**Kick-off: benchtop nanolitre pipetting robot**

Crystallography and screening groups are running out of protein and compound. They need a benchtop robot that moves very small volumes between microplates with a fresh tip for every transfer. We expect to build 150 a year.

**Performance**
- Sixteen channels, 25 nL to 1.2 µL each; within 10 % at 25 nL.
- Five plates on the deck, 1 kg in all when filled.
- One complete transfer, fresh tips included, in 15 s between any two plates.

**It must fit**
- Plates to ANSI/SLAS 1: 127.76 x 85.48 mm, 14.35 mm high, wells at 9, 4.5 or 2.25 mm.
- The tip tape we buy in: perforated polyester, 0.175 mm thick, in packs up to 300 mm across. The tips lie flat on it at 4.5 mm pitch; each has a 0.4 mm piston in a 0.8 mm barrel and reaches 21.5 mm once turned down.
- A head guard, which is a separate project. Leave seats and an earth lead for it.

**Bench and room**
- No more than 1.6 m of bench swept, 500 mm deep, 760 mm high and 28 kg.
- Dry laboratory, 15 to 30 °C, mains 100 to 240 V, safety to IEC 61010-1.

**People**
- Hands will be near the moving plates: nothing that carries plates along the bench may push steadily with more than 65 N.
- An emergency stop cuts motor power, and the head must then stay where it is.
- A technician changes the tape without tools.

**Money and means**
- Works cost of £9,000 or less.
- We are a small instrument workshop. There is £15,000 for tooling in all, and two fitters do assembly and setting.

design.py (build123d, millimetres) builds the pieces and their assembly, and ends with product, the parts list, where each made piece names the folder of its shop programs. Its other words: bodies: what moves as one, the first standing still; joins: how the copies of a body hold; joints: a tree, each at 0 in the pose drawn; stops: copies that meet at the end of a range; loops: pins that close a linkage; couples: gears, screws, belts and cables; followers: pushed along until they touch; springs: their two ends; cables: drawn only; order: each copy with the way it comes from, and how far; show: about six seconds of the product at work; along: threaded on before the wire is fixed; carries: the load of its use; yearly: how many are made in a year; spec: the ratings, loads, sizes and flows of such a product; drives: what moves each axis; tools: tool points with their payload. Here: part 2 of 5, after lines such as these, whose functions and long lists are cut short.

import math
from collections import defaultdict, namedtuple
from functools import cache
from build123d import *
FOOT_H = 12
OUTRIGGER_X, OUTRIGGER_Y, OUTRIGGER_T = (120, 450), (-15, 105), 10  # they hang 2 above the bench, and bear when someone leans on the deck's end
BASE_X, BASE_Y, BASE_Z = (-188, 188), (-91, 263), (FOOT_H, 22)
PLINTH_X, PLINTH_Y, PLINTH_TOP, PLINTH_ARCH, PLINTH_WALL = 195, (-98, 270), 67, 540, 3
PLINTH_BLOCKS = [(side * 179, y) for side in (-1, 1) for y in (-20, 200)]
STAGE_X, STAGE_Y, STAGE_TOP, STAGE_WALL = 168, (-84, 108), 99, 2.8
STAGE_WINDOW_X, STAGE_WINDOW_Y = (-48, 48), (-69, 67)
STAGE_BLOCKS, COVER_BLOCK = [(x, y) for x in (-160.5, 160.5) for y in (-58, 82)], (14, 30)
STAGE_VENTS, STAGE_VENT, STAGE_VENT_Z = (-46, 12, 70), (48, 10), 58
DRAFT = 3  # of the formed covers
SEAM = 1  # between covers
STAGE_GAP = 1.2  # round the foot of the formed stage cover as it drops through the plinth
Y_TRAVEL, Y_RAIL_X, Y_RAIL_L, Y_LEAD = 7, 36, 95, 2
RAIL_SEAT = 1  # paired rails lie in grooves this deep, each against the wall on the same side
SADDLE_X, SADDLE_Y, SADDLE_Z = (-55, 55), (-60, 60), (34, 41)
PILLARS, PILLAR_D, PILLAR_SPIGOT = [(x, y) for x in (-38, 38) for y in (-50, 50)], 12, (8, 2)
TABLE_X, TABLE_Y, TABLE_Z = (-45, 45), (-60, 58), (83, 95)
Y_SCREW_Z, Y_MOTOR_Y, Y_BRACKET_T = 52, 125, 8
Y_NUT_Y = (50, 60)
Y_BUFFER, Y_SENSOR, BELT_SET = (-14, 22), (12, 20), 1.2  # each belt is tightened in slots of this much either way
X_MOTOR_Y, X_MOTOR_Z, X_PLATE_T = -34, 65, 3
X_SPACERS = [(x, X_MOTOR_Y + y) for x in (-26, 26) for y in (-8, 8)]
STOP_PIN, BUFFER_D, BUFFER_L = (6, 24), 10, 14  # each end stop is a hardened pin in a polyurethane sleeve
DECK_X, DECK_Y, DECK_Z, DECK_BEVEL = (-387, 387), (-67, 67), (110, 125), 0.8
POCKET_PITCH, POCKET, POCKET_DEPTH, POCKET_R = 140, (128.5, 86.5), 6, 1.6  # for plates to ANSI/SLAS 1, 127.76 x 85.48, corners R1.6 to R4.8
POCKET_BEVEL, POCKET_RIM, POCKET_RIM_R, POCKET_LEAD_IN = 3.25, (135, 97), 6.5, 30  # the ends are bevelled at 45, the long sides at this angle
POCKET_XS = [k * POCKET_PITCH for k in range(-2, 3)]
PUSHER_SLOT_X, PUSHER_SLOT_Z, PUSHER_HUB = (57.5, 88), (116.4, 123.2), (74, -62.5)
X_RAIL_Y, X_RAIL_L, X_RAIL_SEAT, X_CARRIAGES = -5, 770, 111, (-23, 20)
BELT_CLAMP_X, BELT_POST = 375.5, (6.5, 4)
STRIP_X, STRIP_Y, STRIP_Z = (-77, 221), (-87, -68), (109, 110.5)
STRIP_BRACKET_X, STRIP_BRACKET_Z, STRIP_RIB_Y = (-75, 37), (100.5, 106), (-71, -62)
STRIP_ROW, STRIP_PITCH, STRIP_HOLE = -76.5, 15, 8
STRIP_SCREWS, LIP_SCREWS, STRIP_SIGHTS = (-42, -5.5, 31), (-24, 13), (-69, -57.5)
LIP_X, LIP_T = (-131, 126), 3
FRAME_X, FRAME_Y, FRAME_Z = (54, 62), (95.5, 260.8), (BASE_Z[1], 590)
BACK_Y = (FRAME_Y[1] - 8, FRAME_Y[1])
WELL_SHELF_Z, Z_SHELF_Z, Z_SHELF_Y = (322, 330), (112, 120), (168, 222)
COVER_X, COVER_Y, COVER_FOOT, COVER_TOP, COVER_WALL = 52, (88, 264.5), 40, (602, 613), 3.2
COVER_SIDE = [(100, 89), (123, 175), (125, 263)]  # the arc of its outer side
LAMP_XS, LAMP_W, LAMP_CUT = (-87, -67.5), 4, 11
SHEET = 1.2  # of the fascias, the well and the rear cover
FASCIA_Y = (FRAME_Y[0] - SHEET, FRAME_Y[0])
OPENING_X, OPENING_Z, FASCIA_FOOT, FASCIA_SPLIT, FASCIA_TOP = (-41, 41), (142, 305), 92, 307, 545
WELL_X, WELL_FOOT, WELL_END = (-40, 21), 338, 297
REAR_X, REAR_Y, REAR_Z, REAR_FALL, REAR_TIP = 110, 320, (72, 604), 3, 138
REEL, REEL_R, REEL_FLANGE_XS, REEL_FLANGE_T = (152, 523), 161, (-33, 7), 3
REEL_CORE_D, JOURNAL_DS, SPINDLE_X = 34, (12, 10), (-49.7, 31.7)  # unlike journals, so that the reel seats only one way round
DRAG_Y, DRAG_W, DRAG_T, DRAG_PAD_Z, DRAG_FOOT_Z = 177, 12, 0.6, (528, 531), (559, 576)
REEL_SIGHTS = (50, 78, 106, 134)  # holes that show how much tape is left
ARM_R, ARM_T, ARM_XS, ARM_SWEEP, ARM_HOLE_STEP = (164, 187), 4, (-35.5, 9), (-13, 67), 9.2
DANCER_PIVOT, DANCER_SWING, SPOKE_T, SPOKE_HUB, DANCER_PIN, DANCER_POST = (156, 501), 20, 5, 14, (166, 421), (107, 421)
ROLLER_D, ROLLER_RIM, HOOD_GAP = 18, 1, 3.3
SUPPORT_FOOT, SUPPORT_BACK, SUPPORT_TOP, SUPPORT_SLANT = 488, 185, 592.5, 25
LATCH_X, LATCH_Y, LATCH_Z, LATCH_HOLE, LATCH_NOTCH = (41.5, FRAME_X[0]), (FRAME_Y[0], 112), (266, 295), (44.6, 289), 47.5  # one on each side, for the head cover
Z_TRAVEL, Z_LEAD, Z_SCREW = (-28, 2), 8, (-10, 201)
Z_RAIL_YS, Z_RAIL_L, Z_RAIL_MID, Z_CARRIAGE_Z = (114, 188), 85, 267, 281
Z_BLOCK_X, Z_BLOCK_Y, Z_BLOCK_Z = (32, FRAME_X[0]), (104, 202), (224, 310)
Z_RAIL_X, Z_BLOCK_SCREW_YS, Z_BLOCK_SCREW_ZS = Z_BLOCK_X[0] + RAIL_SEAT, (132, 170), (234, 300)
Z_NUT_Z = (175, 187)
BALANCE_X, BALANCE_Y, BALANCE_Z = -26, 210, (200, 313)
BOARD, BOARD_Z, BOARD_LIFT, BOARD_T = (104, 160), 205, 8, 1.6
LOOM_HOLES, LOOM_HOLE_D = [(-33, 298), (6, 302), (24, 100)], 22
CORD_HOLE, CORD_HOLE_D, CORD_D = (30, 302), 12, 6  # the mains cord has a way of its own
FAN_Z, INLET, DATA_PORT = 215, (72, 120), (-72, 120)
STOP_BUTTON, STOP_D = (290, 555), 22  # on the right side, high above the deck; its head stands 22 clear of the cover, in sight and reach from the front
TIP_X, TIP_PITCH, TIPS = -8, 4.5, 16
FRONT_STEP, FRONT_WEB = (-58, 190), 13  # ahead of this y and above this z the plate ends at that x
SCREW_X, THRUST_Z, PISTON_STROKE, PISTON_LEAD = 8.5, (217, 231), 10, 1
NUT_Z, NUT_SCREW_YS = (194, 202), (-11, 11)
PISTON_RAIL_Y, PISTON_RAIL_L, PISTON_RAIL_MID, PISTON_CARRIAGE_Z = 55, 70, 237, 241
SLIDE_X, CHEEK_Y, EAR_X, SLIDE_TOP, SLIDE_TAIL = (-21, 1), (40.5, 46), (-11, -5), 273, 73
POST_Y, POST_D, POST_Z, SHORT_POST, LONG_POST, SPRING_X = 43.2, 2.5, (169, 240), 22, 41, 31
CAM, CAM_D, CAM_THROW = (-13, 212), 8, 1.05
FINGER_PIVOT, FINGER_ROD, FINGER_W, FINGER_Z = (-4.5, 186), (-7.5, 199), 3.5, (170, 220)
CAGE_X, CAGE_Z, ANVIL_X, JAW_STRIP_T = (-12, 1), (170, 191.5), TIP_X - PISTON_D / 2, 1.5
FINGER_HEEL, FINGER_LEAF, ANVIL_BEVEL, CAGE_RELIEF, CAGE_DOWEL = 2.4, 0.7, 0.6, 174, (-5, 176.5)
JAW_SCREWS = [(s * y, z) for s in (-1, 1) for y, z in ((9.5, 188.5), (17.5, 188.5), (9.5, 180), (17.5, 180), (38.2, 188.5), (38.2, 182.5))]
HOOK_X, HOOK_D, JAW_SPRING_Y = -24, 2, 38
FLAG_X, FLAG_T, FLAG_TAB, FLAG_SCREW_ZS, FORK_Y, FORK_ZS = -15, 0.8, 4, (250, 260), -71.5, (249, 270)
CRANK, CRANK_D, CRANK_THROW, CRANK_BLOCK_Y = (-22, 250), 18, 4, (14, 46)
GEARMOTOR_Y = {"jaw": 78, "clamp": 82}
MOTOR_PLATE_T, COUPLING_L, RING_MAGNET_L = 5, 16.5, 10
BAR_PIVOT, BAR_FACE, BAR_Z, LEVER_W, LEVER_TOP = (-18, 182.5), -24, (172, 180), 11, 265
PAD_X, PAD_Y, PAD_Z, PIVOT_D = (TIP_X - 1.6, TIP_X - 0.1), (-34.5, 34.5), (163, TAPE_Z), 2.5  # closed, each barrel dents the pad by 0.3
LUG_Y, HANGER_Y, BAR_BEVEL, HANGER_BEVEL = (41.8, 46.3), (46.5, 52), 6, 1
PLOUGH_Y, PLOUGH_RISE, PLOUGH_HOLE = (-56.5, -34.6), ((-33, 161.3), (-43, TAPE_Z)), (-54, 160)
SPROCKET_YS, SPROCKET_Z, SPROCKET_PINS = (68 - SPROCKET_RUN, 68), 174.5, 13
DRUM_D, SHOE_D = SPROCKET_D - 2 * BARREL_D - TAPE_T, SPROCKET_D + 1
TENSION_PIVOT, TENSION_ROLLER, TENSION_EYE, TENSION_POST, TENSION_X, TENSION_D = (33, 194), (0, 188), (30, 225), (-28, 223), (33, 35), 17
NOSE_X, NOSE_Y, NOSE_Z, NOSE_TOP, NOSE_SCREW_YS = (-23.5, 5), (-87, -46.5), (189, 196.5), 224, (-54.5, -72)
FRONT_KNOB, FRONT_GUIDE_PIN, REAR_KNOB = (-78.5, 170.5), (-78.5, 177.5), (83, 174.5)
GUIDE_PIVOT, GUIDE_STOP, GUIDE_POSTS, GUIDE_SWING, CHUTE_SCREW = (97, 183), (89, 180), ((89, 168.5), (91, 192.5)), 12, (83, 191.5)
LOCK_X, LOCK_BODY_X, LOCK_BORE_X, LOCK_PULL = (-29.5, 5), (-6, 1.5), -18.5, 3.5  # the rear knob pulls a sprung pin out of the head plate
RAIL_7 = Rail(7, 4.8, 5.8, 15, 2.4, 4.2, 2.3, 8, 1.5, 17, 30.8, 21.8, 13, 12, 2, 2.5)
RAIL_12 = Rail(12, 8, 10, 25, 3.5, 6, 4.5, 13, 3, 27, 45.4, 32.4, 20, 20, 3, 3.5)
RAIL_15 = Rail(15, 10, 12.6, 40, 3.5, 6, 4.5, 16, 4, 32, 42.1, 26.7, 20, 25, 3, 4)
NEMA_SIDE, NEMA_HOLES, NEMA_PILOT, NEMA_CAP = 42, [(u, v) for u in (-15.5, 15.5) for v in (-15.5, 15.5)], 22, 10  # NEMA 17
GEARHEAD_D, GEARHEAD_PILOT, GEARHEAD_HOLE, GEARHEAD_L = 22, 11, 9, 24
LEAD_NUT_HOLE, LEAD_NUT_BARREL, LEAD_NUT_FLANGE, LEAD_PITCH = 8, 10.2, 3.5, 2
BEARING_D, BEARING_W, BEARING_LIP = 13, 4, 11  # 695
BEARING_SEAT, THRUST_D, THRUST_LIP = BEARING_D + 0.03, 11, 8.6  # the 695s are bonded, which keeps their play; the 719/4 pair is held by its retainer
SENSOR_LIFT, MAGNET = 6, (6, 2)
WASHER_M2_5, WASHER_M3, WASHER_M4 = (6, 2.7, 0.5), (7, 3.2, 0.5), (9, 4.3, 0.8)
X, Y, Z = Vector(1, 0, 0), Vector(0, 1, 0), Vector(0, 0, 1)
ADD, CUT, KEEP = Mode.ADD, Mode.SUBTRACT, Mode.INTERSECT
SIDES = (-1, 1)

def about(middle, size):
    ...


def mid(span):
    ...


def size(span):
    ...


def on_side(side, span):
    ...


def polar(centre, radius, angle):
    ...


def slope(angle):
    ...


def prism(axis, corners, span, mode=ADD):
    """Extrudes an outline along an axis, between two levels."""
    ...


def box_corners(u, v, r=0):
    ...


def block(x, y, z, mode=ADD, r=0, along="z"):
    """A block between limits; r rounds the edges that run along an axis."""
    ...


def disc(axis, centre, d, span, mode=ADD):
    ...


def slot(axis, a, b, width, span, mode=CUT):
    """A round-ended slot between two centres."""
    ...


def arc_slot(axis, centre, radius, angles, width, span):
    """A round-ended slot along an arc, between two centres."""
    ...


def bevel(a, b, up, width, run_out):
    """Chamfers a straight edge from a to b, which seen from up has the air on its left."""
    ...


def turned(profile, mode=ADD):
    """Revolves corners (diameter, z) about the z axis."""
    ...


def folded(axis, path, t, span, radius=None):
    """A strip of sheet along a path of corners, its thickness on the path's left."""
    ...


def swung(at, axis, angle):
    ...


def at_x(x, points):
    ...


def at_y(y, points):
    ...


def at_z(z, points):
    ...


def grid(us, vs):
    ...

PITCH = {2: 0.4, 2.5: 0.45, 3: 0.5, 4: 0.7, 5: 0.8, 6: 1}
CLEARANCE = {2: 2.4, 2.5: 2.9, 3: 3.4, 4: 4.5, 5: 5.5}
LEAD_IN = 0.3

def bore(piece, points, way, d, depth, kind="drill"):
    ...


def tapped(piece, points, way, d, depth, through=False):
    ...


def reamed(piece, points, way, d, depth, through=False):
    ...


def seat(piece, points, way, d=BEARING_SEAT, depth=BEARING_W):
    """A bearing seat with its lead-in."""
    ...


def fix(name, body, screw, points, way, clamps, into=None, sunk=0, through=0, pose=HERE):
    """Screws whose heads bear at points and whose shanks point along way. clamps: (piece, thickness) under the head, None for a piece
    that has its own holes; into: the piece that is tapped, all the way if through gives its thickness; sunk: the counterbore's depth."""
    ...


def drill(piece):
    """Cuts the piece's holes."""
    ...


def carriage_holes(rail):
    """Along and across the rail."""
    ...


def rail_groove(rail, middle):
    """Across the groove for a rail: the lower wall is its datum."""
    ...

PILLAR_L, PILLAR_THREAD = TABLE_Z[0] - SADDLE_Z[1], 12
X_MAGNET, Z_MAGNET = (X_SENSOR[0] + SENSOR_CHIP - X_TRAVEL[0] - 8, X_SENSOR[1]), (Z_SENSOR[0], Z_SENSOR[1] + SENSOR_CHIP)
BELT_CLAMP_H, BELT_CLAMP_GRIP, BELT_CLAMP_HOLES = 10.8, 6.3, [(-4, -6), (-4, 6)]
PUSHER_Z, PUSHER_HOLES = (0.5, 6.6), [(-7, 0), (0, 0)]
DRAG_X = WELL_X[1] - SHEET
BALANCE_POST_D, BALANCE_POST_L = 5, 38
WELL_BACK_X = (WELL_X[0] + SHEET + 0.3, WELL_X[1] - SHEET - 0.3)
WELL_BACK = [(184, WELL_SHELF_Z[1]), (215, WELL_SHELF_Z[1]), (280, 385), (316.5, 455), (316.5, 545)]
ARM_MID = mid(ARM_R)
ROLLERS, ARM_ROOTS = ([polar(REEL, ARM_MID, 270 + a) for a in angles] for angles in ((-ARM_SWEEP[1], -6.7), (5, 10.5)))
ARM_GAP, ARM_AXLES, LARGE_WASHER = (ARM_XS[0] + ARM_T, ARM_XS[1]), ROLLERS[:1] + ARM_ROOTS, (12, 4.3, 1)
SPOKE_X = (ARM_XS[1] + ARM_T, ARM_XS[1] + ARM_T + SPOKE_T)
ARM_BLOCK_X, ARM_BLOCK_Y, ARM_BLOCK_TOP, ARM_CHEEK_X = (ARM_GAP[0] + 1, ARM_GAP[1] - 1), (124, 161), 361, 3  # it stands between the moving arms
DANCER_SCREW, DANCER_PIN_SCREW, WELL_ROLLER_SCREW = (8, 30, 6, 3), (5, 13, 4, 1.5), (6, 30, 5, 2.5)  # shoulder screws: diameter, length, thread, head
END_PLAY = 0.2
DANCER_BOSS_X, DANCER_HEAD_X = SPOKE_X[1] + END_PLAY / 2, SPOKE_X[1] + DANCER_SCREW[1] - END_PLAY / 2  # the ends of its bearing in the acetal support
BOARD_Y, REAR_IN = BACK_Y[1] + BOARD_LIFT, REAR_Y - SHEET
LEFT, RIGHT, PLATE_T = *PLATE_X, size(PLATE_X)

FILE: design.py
TAPE_SENSOR, CLAMP_SENSOR, JAW_SENSOR, NOSE_CABLE, NOSE_CABLE_HOLE = (-3.5, -61), (-13.5, 40), (50.5, 223), (-12, -67), 4.5
fix("tape sensor", "head", ("Button", 2.5, 6), at_z(NOSE_Z[0] - BOARD_T, [TAPE_SENSOR]), Z, [(None, BOARD_T)], "Nose block", through=size(NOSE_Z))
bore("Nose block", at_z(NOSE_Z[1], [NOSE_CABLE]), -Z, NOSE_CABLE_HOLE, size(NOSE_Z))
bore("Nose block", at_z(NOSE_Z[1], [(-16, -50)]), -Z, 2.5, 4)
bore("Nose block", at_x(NOSE_X[0], [(-48.5, mid(NOSE_Z))]), X, 2, 4)
for y in SPROCKET_YS:
    seat("Head plate", [(LEFT, y, SPROCKET_Z)], X)
    seat("Head plate", [(RIGHT, y, SPROCKET_Z)], -X)
    bore("Head plate", [(LEFT, y, SPROCKET_Z)], X, BEARING_LIP, PLATE_T)
UPPER_POSTS = grid((-POST_Y, POST_Y), [POST_Z[1]])
reamed("Head plate", at_x(RIGHT, UPPER_POSTS), -X, POST_D, RIGHT - (SPRING_X + 2 - SHORT_POST))
reamed("Head plate", at_x(RIGHT, [TENSION_POST]), -X, POST_D, RIGHT - (mid(TENSION_X) + 2 - SHORT_POST))
reamed("Head plate", at_x(LEFT, [FRONT_GUIDE_PIN, GUIDE_STOP]), X, 3, 6)
reamed("Head plate", [(LEFT, BALANCE_Y, BALANCE_Z[0])], X, BALANCE_POST_D, 8)
tapped("Head plate", at_x(RIGHT, [TENSION_PIVOT]), -X, 3, 6.5)
tapped("Head plate", at_x(LEFT, [GUIDE_PIVOT, FRONT_KNOB]), X, 3, 6.5)
bore("Head plate", at_x(RIGHT, [Z_MAGNET]), -X, MAGNET[0] + 0.1, MAGNET[1], "flat")
bore("Head plate", at_x(RIGHT, [(56, 266.5), (70, 248), (70, 233), (81, 216), (-48.5, 255), (-47, 215)]), -X, 3.4, 6)  # for the head cover
bore("Head plate", at_x(FRONT_WEB, [(-65, 238), (-65, 217)]), -X, 3.4, FRONT_WEB - LEFT)
bore("Head plate", at_x(RIGHT, [(57, 244), (63.5, 240), (80, 235), (76, 298), (-45.5, 188.5)]), -X, 2.5, 4)
bore("Sole plate", at_x(NOSE_X[0], [PLOUGH_HOLE]), X, 2.5, 4)
GUIDE_SPRING_X, GUIDE_X = NOSE_X[0] - 9, (NOSE_X[0], LEFT - 0.2)  # the spring stands clear of the tips
reamed("Front guide", at_x(LEFT, [FRONT_GUIDE_PIN]), -X, 3.05, 5)
reamed("Rear guide", at_x(GUIDE_X[0], [GUIDE_PIVOT]), X, 4.05, size(GUIDE_X), True)
LOCK_D, LOCK_NOSE, LOCK_COLLAR = 5, 3, 3.4
bore("Rear guide", at_x(GUIDE_X[1], [REAR_KNOB]), -X, LOCK_D + 0.1, GUIDE_X[1] - LOCK_BORE_X, "flat")
bore("Rear guide", at_x(GUIDE_X[0], [REAR_KNOB]), X, 3.2, LOCK_BORE_X - GUIDE_X[0] + 1)
reamed("Head plate", at_x(LEFT, [REAR_KNOB]), X, LOCK_NOSE + 0.1, 4)
for piece, post in zip(("Rear guide", "Tape chute"), GUIDE_POSTS):
    reamed(piece, at_x(NOSE_X[0], [post]), X, POST_D, GUIDE_SPRING_X - 2 + SHORT_POST - NOSE_X[0])

# Piston slide and jaw
fix("slide", "slide", ("Cap", 2, 8), at_x(EAR_X[0], [(s * PISTON_RAIL_Y + v, PISTON_CARRIAGE_Z + u) for s in SIDES for u, v in carriage_holes(RAIL_7)]), X, [("Piston slide", size(EAR_X))])
NUT_X, BACK_BAR_X = (SLIDE_X[1], 14), (-3.5, SLIDE_X[1])
fix("piston nut", "slide", ("Cap", 3, 16), at_x(NUT_X[1] - 1, grid(NUT_SCREW_YS, [mid(NUT_Z)])), -X, [("Piston nut", size(NUT_X) - 1)], "Piston slide", sunk=1, through=size(BACK_BAR_X))
tapped("Piston nut", [(SCREW_X, 0, NUT_Z[1])], -Z, 6, size(NUT_Z), True)
CAGE_END = TIPS * TIP_PITCH / 2 + 0.2
for side in SIDES:  # the pivot rod and a dowel at each end locate the cage and carry the cam's moment, 170 N a pin
    fix(f"cage {side}", "slide", ("Cap", 2, 6), at_y(side * (CHEEK_Y[1] - 2.2), grid([-2], (181, 189.5))), Y * -side, [("Piston slide", size(CHEEK_Y) - 2.2)], "Finger cage", sunk=2.2, through=CHEEK_Y[0] - CAGE_END)
    reamed("Finger cage", at_y(side * CHEEK_Y[0], [FINGER_PIVOT, CAGE_DOWEL]), Y * -side, 2, CHEEK_Y[0] - CAGE_END, True)
    reamed("Piston slide", at_y(side * CHEEK_Y[1], [FINGER_PIVOT, CAGE_DOWEL]), Y * -side, 2, size(CHEEK_Y), True)
seat("Piston slide", at_y(-CHEEK_Y[1], [CAM]), Y, depth=size(CHEEK_Y) + 0.5)
bore("Piston slide", at_y(-CHEEK_Y[1], [(CAM[0], CAM[1] + 11)]), Y, 2.5, 3)
CAM_WINDOW_Y = 54
bore("Piston slide", at_y(SLIDE_TAIL, [CAM]), -Y, BEARING_D + 0.5, SLIDE_TAIL - CHEEK_Y[1], "flat")
bore("Piston slide", at_y(CHEEK_Y[1], [CAM]), -Y, BEARING_SEAT, size(CHEEK_Y) + 0.5, "flat")
ANVIL_T = ANVIL_X - CAGE_X[0]
fix("jaw strip", "slide", ("Cap", 2, 4), at_x(CAGE_X[0] - JAW_STRIP_T, [p for p in JAW_SCREWS if abs(p[0]) < CAGE_END]), X, [("Jaw strip", JAW_STRIP_T)], "Anvil", through=ANVIL_T)
fix("jaw strip ends", "slide", ("Cap", 2, 8), at_x(CAGE_X[0] - JAW_STRIP_T, [p for p in JAW_SCREWS if abs(p[0]) > CAGE_END]), X, [("Jaw strip", JAW_STRIP_T), ("Anvil", ANVIL_T)], "Finger cage")
fix("jaw motor", "slide", ("Cap", 2, 6), at_y(SLIDE_TAIL + 2.2, grid([CAM[0]], about(CAM[1], 2 * GEARHEAD_HOLE))), Y, [("Jaw motor plate", MOTOR_PLATE_T - 2.2)], sunk=2.2)
fix("jaw motor plate", "slide", ("Cap", 2, 8), at_y(GEARMOTOR_Y["jaw"], grid([-18], about(CAM[1], 26))), -Y, [("Jaw motor plate", MOTOR_PLATE_T)], "Piston slide")
fix("flag", "slide", ("Button", 2.5, 5), at_x(FLAG_X - FLAG_T, grid([-PISTON_RAIL_Y], FLAG_SCREW_ZS)), X, [(None, FLAG_T)], "Piston slide")
fix("jaw sensor", "slide", ("Cap", 2.5, 6), at_x(SLIDE_X[0] - BOARD_T, [JAW_SENSOR]), X, [(None, BOARD_T)], "Piston slide")
LOWER_POSTS, HOOK_SET = grid((-POST_Y, POST_Y), [POST_Z[0]]), 7
reamed("Piston slide", at_x(SLIDE_X[1], LOWER_POSTS), -X, POST_D, SLIDE_X[1] - (SPRING_X + 2 - LONG_POST))
bore("Piston slide", at_x(SLIDE_X[0], grid((-POST_Y, POST_Y), [FINGER_ROD[1]])), X, HOOK_D + 0.05, HOOK_SET)
FINGER_HUB, FINGER_BORE = TIP_PITCH - 0.05, 2.1
FINGER_NOTCH = (FINGER_ROD[0] - FINGER_PIVOT[0], FINGER_ROD[1] - FINGER_PIVOT[1])
reamed("Finger", [(0, FINGER_HUB - FINGER_W / 2, 0)], -Y, FINGER_BORE, FINGER_HUB, True)

# Tip clamp; the lever and its bar are drawn closed and stand open
LEVER_SLOT_X = CRANK[0] - CRANK_THROW
LEVER_OPEN = math.degrees(math.asin(2 * CRANK_THROW / (CRANK[1] - BAR_PIVOT[1])))
LEVER_POSE = swung((BAR_PIVOT[0], 0, BAR_PIVOT[1]), (0, 1, 0), LEVER_OPEN)
LEVER_FACE, LUG_H, LUG_HOLES = LEVER_SLOT_X - 4, 5, (-3.7, 3.7)
fix("lever", "lever", ("Cap", 2.5, 12), at_x(LEVER_FACE, [(-2.9, 183), (2.9, 183), (0, 175)]), X, [("Clamp lever", BAR_FACE - LEVER_FACE)], "Clamp bar", through=7, pose=LEVER_POSE)
fix("lugs", "lever", ("Cap", 2, 10), at_z(BAR_Z[1] + LUG_H, grid([BAR_PIVOT[0] + x for x in LUG_HOLES], (-mid(LUG_Y), mid(LUG_Y)))), -Z, [(None, LUG_H)], "Clamp bar", through=size(BAR_Z), pose=LEVER_POSE)
bore("Pivot lug", [(x, 0, LUG_H / 2) for x in LUG_HOLES], -Z, 2.2, LUG_H)
reamed("Pivot lug", [(0, -size(LUG_Y) / 2, 0)], Y, PIVOT_D + 0.05, size(LUG_Y), True)
CRANK_BLOCK_Z, CRANK_FOOT_Z = (238, 260), (248, 265.5)
fix("crank block", "head", ("Cap", 3, 20), at_x(RIGHT - 3.2, grid([42], (CRANK_FOOT_Z[0] + 3.5, CRANK_FOOT_Z[1] - 3.5))), -X, [("Head plate", PLATE_T - 3.2)], "Crank block", sunk=3.2)
seat("Crank block", at_y(CRANK_BLOCK_Y[0], [CRANK]), Y)
seat("Crank block", at_y(CRANK_BLOCK_Y[1], [CRANK]), -Y)
bore("Crank block", at_y(CRANK_BLOCK_Y[0], [CRANK]), Y, BEARING_LIP, size(CRANK_BLOCK_Y))
fix("clamp sensor", "head", ("Cap", 2.5, 6), at_z(CRANK_BLOCK_Z[1] + BOARD_T, [CLAMP_SENSOR]), -Z, [(None, BOARD_T)], "Crank block")
CLAMP_PLATE_Y = (GEARMOTOR_Y["clamp"] - MOTOR_PLATE_T, GEARMOTOR_Y["clamp"])
fix("clamp motor", "head", ("Cap", 2, 6), at_y(CLAMP_PLATE_Y[0] + 2.2, grid([CRANK[0]], about(CRANK[1], 2 * GEARHEAD_HOLE))), Y, [("Clamp motor plate", MOTOR_PLATE_T - 2.2)], sunk=2.2)
fix("clamp motor plate", "head", ("Cap", 2.5, 20), at_x(RIGHT - 2.7, grid([mid(CLAMP_PLATE_Y)], about(CRANK[1], 14))), -X, [("Head plate", PLATE_T - 2.7)], "Clamp motor plate", sunk=2.7)
CRANK_Y, CRANK_DISC_T = 7, 4.5
reamed("Clamp crank", [(CRANK_THROW, 0, 0)], Z, 3, CRANK_BLOCK_Y[0] - CRANK_Y, True)
fix("tension roller", "tensioner", ("Cap", 3, 8), at_x(TENSION_X[1] + WASHER_M3[2], [TENSION_ROLLER]), -X, [(None, WASHER_M3[2]), ("Tension lever", size(TENSION_X))])
reamed("Tension lever", at_x(TENSION_X[1], [TENSION_PIVOT]), -X, 4.05, size(TENSION_X), True)
SPROCKET_MAGNET, MAGNET_SEAT = (3, 2), Vector(DRUM_D / 2 - 2.2, 0, 2.5)  # in the drum, under the nose's Hall board
bore("Sprocket", [MAGNET_SEAT + X * 2.2], -X, SPROCKET_MAGNET[0] + 0.1, 2.2, "flat")
SPROCKET_X, SPROCKET_RING, SPROCKET_PIN, CAP_T, CAP_THREAD = (-12, 33), (-3, -2), (1.5, 1), 2, 4.7
for end, y in zip(("front", "rear"), SPROCKET_YS):
    fix(f"{end} cap", f"{end} sprocket", ("Countersunk", 2, 6), [(SPROCKET_X[0] - CAP_T, y, SPROCKET_Z)], X, [(None, CAP_T)])
bore("Rear drum cap", [(0, 0, CAP_T)], -Z, CLEARANCE[2], CAP_T)
bore("Rear drum cap", [(0, 0, CAP_T)], -Z, 4.6, 1.1, "sink")


# ---------------------------------------------------------------- covers
def arch(top, radius, y, mode):
    disc("y", (0, top - radius), 2 * radius, y, mode)


def cover_plan(inset=0.0):
    """The right cover's outer side in plan, as three points of an arc."""
    return [(x - inset, y) for x, y in COVER_SIDE]


@cache
def arched_body(x, y, level, foot, top, edge, inset):
    """A drafted block, x and y large at level, under an arch about the plinth's; inset gives the room inside it, which is the forming tool."""
    spread = (level - foot) * slope(DRAFT) - inset
    with BuildPart() as body:
        with BuildSketch(Plane.XY.offset(foot)), Locations((0, mid(y))):
            Rectangle(2 * (x + spread), size(y) + 2 * spread)
        extrude(amount=top - foot + 1, taper=DRAFT)
        arch(top - inset, PLINTH_ARCH + top - PLINTH_TOP - inset, about(mid(y), 400), KEEP)
        fillet([e for e in body.edges() if e.bounding_box().max.Z > foot + 1], edge - inset)
    return body.part


def plinth_body(inset, foot=FOOT_H):
    return arched_body(PLINTH_X, PLINTH_Y, FOOT_H, foot, PLINTH_TOP, 5, inset)

def stage_body(inset, foot=BASE_Z[1] + 0.5):
    return arched_body(STAGE_X, STAGE_Y, PLINTH_TOP, foot, STAGE_TOP, 4, inset)


def plinth_opening():
    """Round the stage cover and the tower."""
    (x0, y0), (x1, y1), (x2, y2) = cover_plan(-SEAM)
    gap = (PLINTH_TOP - BASE_Z[1]) * slope(DRAFT) + STAGE_GAP
    right = [(STAGE_X + gap, STAGE_Y[0] - gap, 4.2), (STAGE_X + gap, STAGE_Y[1] + gap, 4.2), (x0 + 8, STAGE_Y[1] + gap), (x1, y1, "arc"), (x2, y2 - 3), (x2 - 1.5, y2 + 1.2, "arc"), (x2 - 5.5, y2 + 2.6)]
    return right + [(-c[0], *c[1:]) for c in right[::-1]]


@cache
def make_plinth():
    with BuildPart() as plinth:
        add(plinth_body(0))
        add(plinth_body(PLINTH_WALL), mode=CUT)
        prism("z", plinth_opening(), (BASE_Z[1], PLINTH_TOP + 1), CUT)
    return plinth.part


@cache
def cover_body(inset, start=COVER_X, foot=COVER_FOOT):
    """The right cover, solid; inset gives the room inside it, which is the forming tool."""
    lean = slope(DRAFT)
    front, back = COVER_Y[0] + inset, COVER_Y[1] - inset
    side = Edge.make_three_point_arc(*COVER_SIDE)
    rise = size(COVER_TOP) / size(COVER_Y)
    with BuildPart() as body:
        prism("z", [(x, y + way * lean * (x - COVER_X)) for x, y, way in ((start, front, 1), (140, front, 1), (140, back, -1), (start, back, -1))], (foot, COVER_TOP[1] + 10))
        disc("z", (side.arc_center.X, side.arc_center.Y), 2 * (side.radius - inset), (foot, COVER_TOP[1] + 10), KEEP)
        split(bisect_by=Plane((COVER_X, COVER_Y[0], COVER_TOP[0] - inset), z_dir=(lean, -rise, 1)), keep=Keep.BOTTOM)
        fillet([e for e in body.edges() if e.center().X > start + 1 and e.center().Z > foot + 1], 5 - inset)
    return body.part


def cover_shell():
    with BuildPart() as shell:
        add(cover_body(0))
        add(cover_body(COVER_WALL, COVER_X - 5, COVER_FOOT - 5), mode=CUT)
    return shell.part


@cache
def make_right_cover():
    with BuildPart() as cover:
        add(cover_shell())
        drill("Right cover")
    return cover.part


LAMPS = [(x, COVER_Y[0] - (x + COVER_X) * slope(DRAFT), COVER_TOP[0] + (x + COVER_X) * slope(DRAFT)) for x in LAMP_XS]


@cache
def make_left_cover():
    with BuildPart() as cover:
        add(cover_shell().mirror(Plane.YZ))
        for x, y, z in LAMPS:
            slot("y", (x, z - LAMP_CUT + 2), (x, COVER_TOP[1] + 5), LAMP_W + 0.1, (COVER_Y[0] - 1, y + LAMP_CUT))
        drill("Left cover")
    return cover.part


@cache
def make_lamp_window():
    """A light pipe in the left cover's top edge, with a socket for its lamp."""
    with BuildPart() as window:
        foot = 1.7 - LAMP_CUT  # above the slot's round end
        prism("x", [(0.3, foot), (0.3, -0.4, 4.5), (LAMP_CUT - 0.05, -0.4), (LAMP_CUT - 0.05, -4), (LAMP_CUT + 8, -4), (LAMP_CUT + 8, foot)], about(0, LAMP_W))
        drill("Lamp window")
    return window.part


@cache
def make_cover_block():
    """Solvent-bonded under the plinth's arch, or by its drafted side to the wall of another cover."""
    half = COVER_BLOCK[0] / 2
    with BuildPart() as pad:
        prism("y", [(-half, 0), (half, 0), (half - 20 * slope(DRAFT), 20), (-half, 20)], about(0, COVER_BLOCK[1]))
        disc("y", (-PLINTH_BLOCKS[-1][0], PLINTH_TOP - PLINTH_ARCH - BASE_Z[1]), 2 * (PLINTH_ARCH - PLINTH_WALL - 0.1), about(0, COVER_BLOCK[1]), KEEP)
        disc("z", (0, 0), 4, (0, 6), CUT)
    return pad.part


STAGE_WINDOW = box_corners(STAGE_WINDOW_X, STAGE_WINDOW_Y, 4.2)
STAGE_NOTCH = [(side * (COVER_SIDE[0][0] + x), y, r) for side in SIDES for x, y, r in ((0.8, COVER_Y[0] - SEAM, 4.2), (8.5, STAGE_Y[1] - 6, 0), (8.5, STAGE_Y[1] + 20, 4.2))[::side]]
STAGE_VENT_CORNERS = [box_corners(about(y, STAGE_VENT[0]), about(STAGE_VENT_Z, STAGE_VENT[1]), 2.1) for y in STAGE_VENTS]


@cache
def make_stage_cover():
    with BuildPart() as cover:
        add(stage_body(0))
        add(stage_body(STAGE_WALL, BASE_Z[1] - 5), mode=CUT)
        prism("z", STAGE_NOTCH, (0, STAGE_TOP + 1), CUT)
        prism("z", STAGE_WINDOW, (PLINTH_TOP, STAGE_TOP + 1), CUT)
        for side, corners in grid(SIDES, STAGE_VENT_CORNERS):
            prism("x", corners, about(side * STAGE_X, 10), CUT)
    return cover.part


@cache
def make_head_fascia():
    with BuildPart() as fascia:
        block((-FRAME_X[1], FRAME_X[1]), FASCIA_Y, (FASCIA_FOOT, OPENING_Z[1]), r=2, along="y")
        block(OPENING_X, FASCIA_Y, (OPENING_Z[0], OPENING_Z[1] + 5), CUT, r=1.5, along="y")
        block((-LATCH_NOTCH, LATCH_NOTCH), FASCIA_Y, LATCH_Z, CUT, r=1.5, along="y")
        for at, d in (((-24, 128), 4.5), ((26, 128), 4.5), ((46, 187), 3), ((46, 216), 3)):
            disc("y", at, d, FASCIA_Y, CUT)
        drill("Head fascia")
    return fascia.part


@cache
def make_reel_fascia():
    with BuildPart() as fascia:
        folded("x", [(FASCIA_Y[0], FASCIA_TOP), (FASCIA_Y[0], FASCIA_SPLIT), (FASCIA_Y[0] + 8, FASCIA_SPLIT)], SHEET, about(0, 2 * FRAME_X[0] - 1))
        block((-FRAME_X[1], FRAME_X[1]), FASCIA_Y, (FASCIA_SPLIT + 2 * SHEET + 2, FASCIA_TOP), r=2, along="y")
        (left, right), above = WELL_X, FASCIA_TOP + 5
        prism("y", [(left, WELL_FOOT, 1.5), (right, WELL_FOOT, 1.5), (right, FASCIA_TOP, 3), (right + 5, FASCIA_TOP), (right + 5, above), (left - 5, above), (left - 5, FASCIA_TOP), (left, FASCIA_TOP, 3)], FASCIA_Y, CUT)
        drill("Reel fascia")
    return fascia.part


def roof(y):
    """Height of the rear cover's top."""
    return REAR_Z[1] - (REAR_Y - y) * slope(REAR_FALL)


@cache
def make_rear_cover():
    front, inset = COVER_Y[1] + 0.5, 2 * SHEET + 1.5
    with BuildPart() as cover:
        folded("x", [(front, REAR_Z[0]), (REAR_Y, REAR_Z[0]), (REAR_Y, REAR_Z[1]), (REAR_TIP, roof(REAR_TIP))], SHEET, (-REAR_X + inset, REAR_X - inset))
        for side in SIDES:
            block(on_side(side, (COVER_X - SEAM, REAR_X)), (REAR_TIP - 1, front), (580, 610), CUT)
        block(WELL_X, (REAR_TIP - 10, WELL_END), (580, 610), CUT, r=1.5)
        folded("z", [(REAR_X, front), (REAR_X, REAR_Y), (-REAR_X, REAR_Y), (-REAR_X, front)], SHEET, (REAR_Z[0] + inset, REAR_Z[1] - inset))
        for side in SIDES:  # the sides follow the top's fall
            prism("x", [(front - 1, roof(front) - SHEET - 0.5), (REAR_Y - 12, REAR_Z[1] - inset + 0.01), (front - 1, REAR_Z[1])], on_side(side, (REAR_X - SHEET - 0.1, REAR_X + 1)), CUT)
        panel = (REAR_IN, REAR_Y)
        for k in range(-3, 4):  # fan grille
            reach = math.sqrt(26**2 - (7 * k) ** 2)
            slot("y", (-reach, FAN_Z + 7 * k), (reach, FAN_Z + 7 * k), 4, panel)
        for x, k in grid((-78, 78), range(8)):  # air outlets
            slot("y", (x - 18, 400 + 8 * k), (x + 18, 400 + 8 * k), 4, panel)
        block(about(INLET[0], 27.7), panel, about(INLET[1], 47.7), CUT, r=1.5, along="y")  # IEC 60320 C14 inlet
        block(about(DATA_PORT[0], 13), panel, about(DATA_PORT[1], 12), CUT, r=1, along="y")  # USB type B
        disc("x", STOP_BUTTON, STOP_D + 0.3, (REAR_X - SHEET, REAR_X), CUT)  # IEC 60947-5-1 hole D22
        drill("Rear cover")
    return cover.part


def well_side(side, name):
    wall, floor = WELL_X[side > 0], WELL_SHELF_Z[1]
    sheet, foot = tuple(sorted((wall, wall - side * SHEET))), (FRAME_Y[0] + 2, 134)
    with BuildPart() as plate:
        path = [(wall, floor + 10), (wall, floor), (wall - side * 12.5, floor)]
        folded("y", path[::-side], SHEET, foot)
        top = [(y, roof(y) - SHEET - 0.5) for y in (317, 168)]
        prism("x", [(FRAME_Y[0], floor + 4.5), (262, floor + 4.5), (317, 440), *top, (168, 508, 3), (FRAME_Y[0], 508)], sheet)
        if side > 0:  # clear of the dancer's bearing; the slot's ends stop its pin
            slot("x", DANCER_PIVOT, (DANCER_PIVOT[0], REEL[1]), SPOKE_HUB + 1, sheet)
            reach, rest = math.dist(DANCER_PIVOT, DANCER_PIN), math.degrees(math.atan2(DANCER_PIN[1] - DANCER_PIVOT[1], DANCER_PIN[0] - DANCER_PIVOT[0]))
            play = math.degrees(0.5 / reach)
            arc_slot("x", DANCER_PIVOT, reach, (rest + play, rest + DANCER_SWING - play), DANCER_PIN_SCREW[0] + 1, sheet)
        drill(name)
    return plate.part


@cache
def make_left_well_side():
    return well_side(-1, "Left well side")


@cache
def make_right_well_side():
    return well_side(1, "Right well side")


@cache
def make_well_back():
    a, b = Vector(0, *WELL_BACK[1]), Vector(0, *WELL_BACK[2])
    with BuildPart() as back:
        folded("x", WELL_BACK, SHEET, WELL_BACK_X)
        with BuildSketch(Plane((a + b) / 2 + X * mid(WELL_X), x_dir=X, z_dir=X.cross(b - a))), GridLocations(10, 10, 5, 7):
            Circle(2)
        extrude(amount=2 * SHEET, both=True, mode=CUT)
        drill("Well back")
    return back.part


# ---------------------------------------------------------------- base, saddle and tower frame
@cache
def make_base_plate():
    with BuildPart() as plate:
        block(BASE_X, BASE_Y, BASE_Z, r=8)
        for side in SIDES:
            block(rail_groove(RAIL_12, side * Y_RAIL_X), about(0, Y_RAIL_L + 13), (BASE_Z[1] - RAIL_SEAT, BASE_Z[1]), CUT, r=6.3)
        drill("Base plate")
    return plate.part


@cache
def make_outrigger():
    """Drawn from the machine's middle outward; its groove clears the plinth's edge."""
    width = about(0, size(OUTRIGGER_Y))
    with BuildPart() as outrigger:
        block(OUTRIGGER_X, width, (0, OUTRIGGER_T), r=8)
        block(about(PLINTH_X - PLINTH_WALL / 2, 8), width, (OUTRIGGER_T - 1, OUTRIGGER_T), CUT)
        drill("Outrigger")
    return outrigger.part


@cache
def make_y_motor_bracket():
    span = (Y_MOTOR_Y - Y_BRACKET_T, Y_MOTOR_Y)
    with BuildPart() as bracket:
        prism("y", [(-27, BASE_Z[1]), (27, BASE_Z[1]), (27, Y_SCREW_Z + 23, 5), (-27, Y_SCREW_Z + 23, 5)], span)
        disc("y", (0, Y_SCREW_Z), NEMA_PILOT + 0.1, span, CUT)
        drill("Y motor bracket")
    return bracket.part


@cache
def make_saddle_plate():
    with BuildPart() as plate:
        block(SADDLE_X, SADDLE_Y, SADDLE_Z, r=4)
        block(about(0, NEMA_SIDE + 2), about(X_MOTOR_Y, NEMA_SIDE + 2 + 2 * BELT_SET), SADDLE_Z, CUT, r=4.5)
        slot("z", *[(Y_BUFFER[0], Y_BUFFER[1] + s * (Y_TRAVEL - 0.5)) for s in SIDES], BUFFER_D + 1, SADDLE_Z)
        drill("Saddle plate")
    return plate.part


@cache
def make_y_nut_block():
    with BuildPart() as holder:
        prism("y", [(-16, SADDLE_Z[1]), (16, SADDLE_Z[1]), (16, Y_SCREW_Z + 11, 4), (-16, Y_SCREW_Z + 11, 4)], Y_NUT_Y)
        disc("y", (0, Y_SCREW_Z), LEAD_NUT_BARREL + 0.2, Y_NUT_Y, CUT)
        drill("Y nut block")
    return holder.part


def tapped_bar(length, thread, depth, end):
    """A round spacer, tapped at both ends; end: its outside, from the face inward."""
    core, deep = thread - PITCH[thread], depth + 2 * PITCH[thread]
    half = [(0, deep), (core, deep), (core, depth), (thread, depth), (thread, 0), *end]
    turned(half + [(dia, length - z) for dia, z in half[::-1]])


@cache
def make_pillar():
    d, spigot = PILLAR_SPIGOT[0] - 0.04, PILLAR_SPIGOT[1]
    with BuildPart() as pillar:
        tapped_bar(PILLAR_L + 2 * spigot, 4, PILLAR_THREAD, [(d - 2 * LEAD_IN, 0), (d, LEAD_IN), (d, spigot), (PILLAR_D - 2 * LEAD_IN, spigot), (PILLAR_D, spigot + LEAD_IN)])
    return pillar.part


@cache
def make_table():
    with BuildPart() as table:
        block(TABLE_X, TABLE_Y, TABLE_Z, r=4)
        disc("z", (0, X_MOTOR_Y), 26, (TABLE_Z[0], TABLE_Z[0] + 4), CUT)  # the endless belt passes over the motor's pulley here
        drill("Table")
    return table.part


@cache
def make_x_motor_plate():
    span = (X_MOTOR_Z, X_MOTOR_Z + X_PLATE_T)
    with BuildPart() as plate:
        block(about(0, 62), about(X_MOTOR_Y, NEMA_SIDE + 2), span, r=4)
        disc("z", (0, X_MOTOR_Y), NEMA_PILOT + 0.3, span, CUT)
        for x, y in X_SPACERS:
            slot("z", (x, y - BELT_SET), (x, y + BELT_SET), CLEARANCE[3], span)
        drill("X motor plate")
    return plate.part


X_SHAFT_Z, SHAFT_D, SHAFT_FLAT = (69.5, 108.5), 5, 2
X_SHAFT_FLATS, X_SHAFT_FLAT = [z - X_SHAFT_Z[0] for z in (TABLE_Z[0] - 2.5, TABLE_Z[1] + 2.5)], 4.2  # for the pulleys' set screws


@cache
def make_x_shaft():
    length = size(X_SHAFT_Z)
    with BuildPart() as shaft:
        turned([(0, 0), (SHAFT_D - 2 * LEAD_IN, 0), (SHAFT_D, LEAD_IN), (SHAFT_D, length - LEAD_IN), (SHAFT_D - 2 * LEAD_IN, length), (0, length)])
        for z in X_SHAFT_FLATS:
            block((SHAFT_FLAT, SHAFT_D), about(0, SHAFT_D), about(z, X_SHAFT_FLAT), CUT)
    return shaft.part


@cache
def make_strip_bracket():
    with BuildPart() as bracket:
        (left, right), (near, far), end, front, back = STRIP_BRACKET_X, STRIP_RIB_Y, STRIP_X[1] - 8, STRIP_ROW - 6.5, TABLE_Y[0] + 8
        prism("z", [(left, front, 3), (right, front, 3), (right, near, 6.5), (end, near), (end, far), (right, far, 6.5), (right, back, 3), (left, back, 3)], STRIP_BRACKET_Z)
        block((left, end), STRIP_RIB_Y, (STRIP_BRACKET_Z[1], STRIP_Z[0]))  # this rib carries the strip's long end
        block(about(0, 60), (TABLE_Y[0], TABLE_Y[0] + 8), (TABLE_Z[1], STRIP_BRACKET_Z[0]))
        drill("Strip bracket")
    return bracket.part


@cache
def make_front_strip():
    with BuildPart() as strip:
        prism("z", [(STRIP_X[0], STRIP_Y[0], 2), (LIP_X[1], STRIP_Y[0]), (STRIP_X[1], STRIP_Y[0] + 4, 2), (STRIP_X[1], STRIP_Y[1], 2), (STRIP_X[0], STRIP_Y[1], 2)], STRIP_Z)
        for x in (*STRIP_SIGHTS, *LIP_SCREWS, *(44 + k * STRIP_PITCH for k in range(11))):
            disc("z", (x, STRIP_ROW), STRIP_HOLE, STRIP_Z, CUT)
        drill("Front strip")
    return strip.part


@cache
def make_strip_lip():
    back, under, tongue, span = STRIP_Y[0] + 1, STRIP_ROW - STRIP_HOLE / 2 - 0.5, STRIP_RIB_Y[0] - 0.4, (STRIP_Z[0] - LIP_T, STRIP_Z[0])
    left, right = STRIP_SCREWS[0] - 7, STRIP_BRACKET_X[1]
    with BuildPart() as lip:
        prism("z", [(LIP_X[0], back), (LIP_X[0], back - 6), (mid(LIP_X), back - 11, "arc"), (LIP_X[1], back - 6), (LIP_X[1], under),
                    (right, under, 2), (right, tongue, 2), (left, tongue, 2), (left, under, 2), (STRIP_X[0], under, 2), (STRIP_X[0], back, 2)], span)
        drill("Strip lip")
    return lip.part


def side_plate(side, name, window_top):
    span = on_side(side, FRAME_X)
    with BuildPart() as plate:
        prism("x", [(FRAME_Y[0], FRAME_Z[0]), (FRAME_Y[1], FRAME_Z[0]), (FRAME_Y[1], FRAME_Z[1], 4), (FRAME_Y[0], FRAME_Z[1], 4)], span)
        block(span, (112, 240), (135, window_top), CUT, r=8, along="x")
        block(span, (114, 240), (348, 480), CUT, r=8, along="x")
        block(span, (195, 240), (500, 570), CUT, r=8, along="x")
        drill(name)
    return plate.part


@cache
def make_left_side_plate():
    return side_plate(-1, "Left side plate", 300)


@cache
def make_right_side_plate():
    return side_plate(1, "Right side plate", 212)


@cache
def make_back_plate():
    with BuildPart() as plate:
        block((-FRAME_X[0], FRAME_X[0]), BACK_Y, (FRAME_Z[0], WELL_SHELF_Z[0]))
        for at in LOOM_HOLES:
            disc("y", at, LOOM_HOLE_D, BACK_Y, CUT)
        disc("y", CORD_HOLE, CORD_HOLE_D, BACK_Y, CUT)
        drill("Back plate")
    return plate.part


@cache
def make_z_motor_shelf():
    with BuildPart() as shelf:
        block((-FRAME_X[0], FRAME_X[0]), Z_SHELF_Y, Z_SHELF_Z)
        disc("z", Z_SCREW, NEMA_PILOT + 0.1, Z_SHELF_Z, CUT)
        drill("Z motor shelf")
    return shelf.part


@cache
def make_well_shelf():
    with BuildPart() as shelf:
        block((-FRAME_X[0], FRAME_X[0]), FRAME_Y, WELL_SHELF_Z)
        block((-34, 10), (135, 146), WELL_SHELF_Z, CUT, r=4.5)  # the tape passes down here
        drill("Well shelf")
    return shelf.part


@cache
def make_z_rail_block():
    """The lug at its front is the head cover's right latch block."""
    (low, high), face, blend = LATCH_Z, Z_BLOCK_Y[0], 6.5
    with BuildPart() as support:
        block(Z_BLOCK_X, Z_BLOCK_Y, Z_BLOCK_Z, r=3, along="x")
        prism("x", [(LATCH_Y[0], low), (face, low, blend), (face, low - 8), (face + 2, low - 8), (face + 2, high + 8), (face, high + 8), (face, high, blend), (LATCH_Y[0], high)], LATCH_X)
        for y in Z_RAIL_YS:
            block((Z_BLOCK_X[0], Z_RAIL_X), rail_groove(RAIL_12, y), Z_BLOCK_Z, CUT)
        drill("Z rail block")
    return support.part


@cache
def make_latch_block():
    with BuildPart() as keeper:
        block(on_side(-1, LATCH_X), LATCH_Y, LATCH_Z)
        drill("Latch block")
    return keeper.part


@cache
def make_z_nut_bracket():
    with BuildPart() as bracket:
        y0, y1 = about(Z_SCREW[1], 24)
        prism("z", [(LEFT, y0), (LEFT, y1), (Z_SCREW[0] - 12, y1, 5), (Z_SCREW[0] - 12, y0, 5)], Z_NUT_Z)
        disc("z", Z_SCREW, LEAD_NUT_BARREL + 0.2, Z_NUT_Z, CUT)
        drill("Z nut bracket")
    return bracket.part


def post(d, length, groove, width=1):
    """A hardened spring anchor, bonded in its reamed hole, with a groove 2 from its tip."""
    d, (a, b) = d - 0.03, about(length - 2, width)
    with BuildPart() as anchor:
        turned([(0, 0), (d - 2 * LEAD_IN, 0), (d, LEAD_IN), (d, a), (groove, a), (groove, b), (d, b), (d, length - LEAD_IN), (d - 2 * LEAD_IN, length), (0, length)])
    return anchor.part


@cache
def make_balance_post():
    return post(BALANCE_POST_D, BALANCE_POST_L, 3.4, 2)


# ---------------------------------------------------------------- deck
@cache
def make_deck():
    with BuildPart() as deck:
        block(DECK_X, DECK_Y, DECK_Z, r=6)
        with BuildSketch(Plane.XY.offset(DECK_Z[1])), Locations(*[(x, 0) for x in POCKET_XS]):
            RectangleRounded(*POCKET, POCKET_R)
        extrude(amount=-POCKET_DEPTH, mode=CUT)
        top = deck.faces().sort_by(Axis.Z)[-1]
        chamfer([e for w in top.inner_wires() for e in w.edges()], POCKET_BEVEL)
        chamfer(deck.faces().sort_by(Axis.Z)[-1].outer_wire().edges(), DECK_BEVEL)
        with BuildSketch(Plane.XY.offset(DECK_Z[1])), Locations(*[(x, 0) for x in POCKET_XS]):
            RectangleRounded(*POCKET_RIM, POCKET_RIM_R)
        extrude(amount=-3.2, taper=90 - POCKET_LEAD_IN, mode=CUT)
        block(DECK_X, about(X_RAIL_Y, RAIL_15.width + 0.1), (DECK_Z[0], X_RAIL_SEAT), CUT)  # the rail's seat
        height, level = size(PUSHER_SLOT_Z), mid(PUSHER_SLOT_Z)
        for x in POCKET_XS:
            for end, depth in ((PUSHER_SLOT_X[1], -50), (73, -37)):
                slot("y", (x + PUSHER_SLOT_X[0] + height / 2, level), (x + end - height / 2, level), height, (DECK_Y[0], depth))
        slot("y", (-355, level), (-335, level), height, (DECK_Y[0], DECK_Y[0] + 1))  # for the serial plate
        drill("Deck")
    return deck.part


PUSHER_NOSE, PUSHER_LEAF, PUSHER_BEVEL = [(-14.2, 20), (-10, 24.2)], 1.4, 3.2  # a plate overlaps it by 2.4 at most, and seated holds it back by 1.1, against 3 N


@cache
def make_plate_pusher():
    """A folded leaf whose slanted nose pushes the plate into the pocket's rear left corner."""
    with BuildPart() as pusher:
        (left, _), (_, tip), bend = *PUSHER_NOSE, 7 + PUSHER_LEAF
        prism("z", [(0, -1), (11, -1, 2), (11, bend, 2), (left + PUSHER_LEAF, bend, 1.6), (left + PUSHER_LEAF, 16, 1.6), (-7, 20), (-7, tip), *PUSHER_NOSE[::-1], (left, 7, 2), (9, 7, 1.6), (9, 1, 1.6), (0, 1)], PUSHER_Z)
        slot("z", *PUSHER_HOLES, 6.4, (0, PUSHER_Z[1]), ADD)
        bevel(*at_z(PUSHER_Z[1], PUSHER_NOSE), Z, PUSHER_BEVEL, 6)
        drill("Plate pusher")
    return pusher.part


@cache
def make_belt_clamp():
    """The belt's end goes round the post and back on itself, teeth in teeth, through the slit."""
    room = (1.5 - BELT_CLAMP_H, 0)
    with BuildPart() as clamp:
        block(about(0, 20), about(0, 21), (-BELT_CLAMP_H, 0), r=2)
        block(about(0, 22), about(0, 2.1), room, CUT)
        block((1, 16), about(0, 10.6), room, CUT, r=2)
        disc("z", (BELT_POST[0], 0), BELT_POST[1], room)
        for x, y in BELT_CLAMP_HOLES:
            slot("z", (x - BELT_SET, y), (x + BELT_SET, y), CLEARANCE[3], (-BELT_CLAMP_H, 0))
            slot("z", (x - BELT_SET, y), (x + BELT_SET, y), 6.4, (-BELT_CLAMP_H, -BELT_CLAMP_GRIP))
    return clamp.part


# ---------------------------------------------------------------- reel
def reel_support(side, name):
    inner = WELL_X[side > 0]
    seat_x = SPINDLE_X[side > 0] + 0.3 * (side > 0)  # the drag spring holds the spindle against the left one
    with BuildPart() as support:
        prism("x", [(FRAME_Y[0], SUPPORT_FOOT), (SUPPORT_BACK, SUPPORT_FOOT), (SUPPORT_BACK, SUPPORT_TOP), (REAR_TIP, SUPPORT_TOP), (FRAME_Y[0], FASCIA_TOP)], sorted((inner, side * FRAME_X[0])))
        slot("x", REEL, polar(REEL, 90, 90 + SUPPORT_SLANT), JOURNAL_DS[side > 0] + 0.2, sorted((inner, seat_x)))
        if side > 0:  # the dancer's bearing
            disc("x", DANCER_PIVOT, SPOKE_HUB, (DANCER_BOSS_X, inner))
        drill(name)
    return support.part


@cache
def make_left_reel_support():
    return reel_support(-1, "Left reel support")


@cache
def make_right_reel_support():
    return reel_support(1, "Right reel support")


REEL_SPIGOT, REEL_THREAD, HUB_NUT = 20, 16, (28, 5)
SPINDLE_CORE = (REEL_FLANGE_XS[0] + REEL_FLANGE_T - SPINDLE_X[0], REEL_FLANGE_XS[1] - SPINDLE_X[0])
SPINDLE_THREADS = [sorted((face + way * (REEL_FLANGE_T + 1.8), face + way * (REEL_FLANGE_T + HUB_NUT[1] + 1))) for face, way in zip(SPINDLE_CORE, SIDES)]


@cache
def make_reel_spindle():
    def end(face, way, tip, journal):
        steps = [(REEL_CORE_D, 0), (REEL_SPIGOT, 0), (REEL_SPIGOT, REEL_FLANGE_T - 0.2), (REEL_THREAD - 1.6, REEL_FLANGE_T - 0.2), (REEL_THREAD - 1.6, REEL_FLANGE_T + 1.8), (REEL_THREAD, REEL_FLANGE_T + 1.8),
                 (REEL_THREAD, REEL_FLANGE_T + HUB_NUT[1] + 0.2), (REEL_THREAD - 1.6, REEL_FLANGE_T + HUB_NUT[1] + 1), (journal, REEL_FLANGE_T + HUB_NUT[1] + 1)]
        return [(d, face + way * z) for d, z in steps] + [(journal, tip - way * 0.8), (journal - 1.6, tip), (0, tip)]
    with BuildPart() as spindle:
        turned(end(SPINDLE_CORE[0], -1, 0, JOURNAL_DS[0])[::-1] + end(SPINDLE_CORE[1], 1, size(SPINDLE_X), JOURNAL_DS[1]))
    return spindle.part


@cache
def make_hub_nut():
    d, t = HUB_NUT
    with BuildPart() as nut:
        turned([(REEL_THREAD, 0), (d - 1, 0), (d, 0.5), (d, t - 0.5), (d - 1, t), (REEL_THREAD, t)])
    return nut.part


@cache
def make_reel_flange():
    with BuildPart() as flange:
        with BuildSketch():
            Circle(REEL_R)
            Circle(REEL_SPIGOT / 2 + 0.15, mode=CUT)
            for radius in REEL_SIGHTS:
                with PolarLocations(radius, 2, start_angle=10):
                    Circle(5, mode=CUT)
        extrude(amount=REEL_FLANGE_T)
    return flange.part


DRAG_FREE = 6  # degrees that the leaf is bent further than it sits


@cache
def make_drag_spring():
    """Presses the right flange with 14 N and brakes the reel with 0.11 N m; the dancer pulls 0.062 at most while it stores the head's stroke."""
    pad = REEL_FLANGE_XS[1] + REEL_FLANGE_T + DRAG_T
    with BuildPart() as leaf:
        folded("y", [(pad + 3, DRAG_PAD_Z[0] - 7), *grid([pad], DRAG_PAD_Z), *grid([DRAG_X], DRAG_FOOT_Z)], DRAG_T, about(DRAG_Y, DRAG_W), 2.5)
        drill("Drag spring")
    return leaf.part


@cache
def make_guide_arm():
    """Drawn about the reel's axis, along which it is thick."""
    start, end, half = 270 - ARM_SWEEP[0], 270 - ARM_SWEEP[1], size(ARM_R) / 2
    centre, span = (0, 0), (0, ARM_T)
    with BuildPart() as arm:
        prism("x", [polar(centre, ARM_R[0], start), (*polar(centre, ARM_R[0], 240), "arc"), polar(centre, ARM_R[0], end), (*polar(polar(centre, ARM_MID, end), half, end - 90), "arc"),
                    polar(centre, ARM_R[1], end), (*polar(centre, ARM_R[1], 240), "arc"), polar(centre, ARM_R[1], start)], span)
        for k in range(1, 6):
            disc("x", polar(centre, ARM_MID, end + k * ARM_HOLE_STEP - 1), 9, span, CUT)
        for y, z in ARM_AXLES:
            disc("x", (y - REEL[0], z - REEL[1]), CLEARANCE[4], span, CUT)
    return arm.part

@cache
def make_dancer_spoke():
    """Hangs the guide arms from their pivot, between the right flange and the well's side."""
    (y, z), hub, (front, rear), rim = DANCER_PIVOT, SPOKE_HUB / 2, ARM_ROOTS, 7
    with BuildPart() as spoke:
        prism("x", [(y - hub, z), polar(front, rim, 180), (*polar(front, rim, 230), "arc"), polar(front, rim, 280), polar(rear, rim, 280), (*polar(rear, rim, 325), "arc"), polar(rear, rim, 10),
                    polar(DANCER_PIVOT, hub, 10), (y, z + hub, "arc")], SPOKE_X)
        drill("Dancer spoke")
    return spoke.part


@cache
def make_arm_block():
    """Its hood turns the tape's end round the well roller and down; its cheek carries the roller and edges the tape."""
    hood, (front, back), foot = [polar(ROLLERS[1], ROLLER_D / 2 + HOOD_GAP, angle) for angle in (55, 30, 0)], ARM_BLOCK_Y, WELL_SHELF_Z[1]
    with BuildPart() as holder:
        prism("x", [(hood[2][0], foot), (back, foot), (back, ARM_BLOCK_TOP), (hood[0][0], ARM_BLOCK_TOP), hood[0], (*hood[1], "arc"), hood[2]], ARM_BLOCK_X)
        prism("x", [(front, foot), (back, foot), (back, ARM_BLOCK_TOP), (front, ARM_BLOCK_TOP, 6)], (ARM_CHEEK_X, ARM_BLOCK_X[1]))
        drill("Arm block")
    return holder.part


WELL_ROLLER_L, WELL_ROLLER_BORE = ARM_CHEEK_X - END_PLAY - ARM_BLOCK_X[0], WELL_ROLLER_SCREW[0] + 0.2
WELL_ROLLER_RECESS = (WELL_ROLLER_SCREW[0] + 4, WELL_ROLLER_L - WELL_ROLLER_SCREW[1] + 2 * END_PLAY)


@cache
def make_well_roller():
    """The head of its shoulder screw lies in the recess."""
    bore_d, (recess, depth), length = WELL_ROLLER_BORE, WELL_ROLLER_RECESS, WELL_ROLLER_L
    with BuildPart() as roller:
        turned([(bore_d, 0), (ROLLER_D, 0), (ROLLER_D, length - 0.5), (ROLLER_D - 1, length), (recess, length), (recess, length - depth), (bore_d, length - depth)])
    return roller.part


AXLE_D, AXLE_THREAD = 8, 9.5


@cache
def make_roller_axle():
    with BuildPart() as axle:
        tapped_bar(size(ARM_GAP), 4, AXLE_THREAD, [(AXLE_D - 2 * LEAD_IN, 0), (AXLE_D, LEAD_IN)])
    return axle.part


@cache
def make_guide_roller():
    length = size(ARM_GAP) - 2 * END_PLAY
    with BuildPart() as roller:
        turned([(AXLE_D + 0.2, 0), (ROLLER_D + 2, 0), (ROLLER_D + 2, ROLLER_RIM), (ROLLER_D, ROLLER_RIM), (ROLLER_D, length - ROLLER_RIM), (ROLLER_D + 2, length - ROLLER_RIM), (ROLLER_D + 2, length), (AXLE_D + 0.2, length)])
    return roller.part
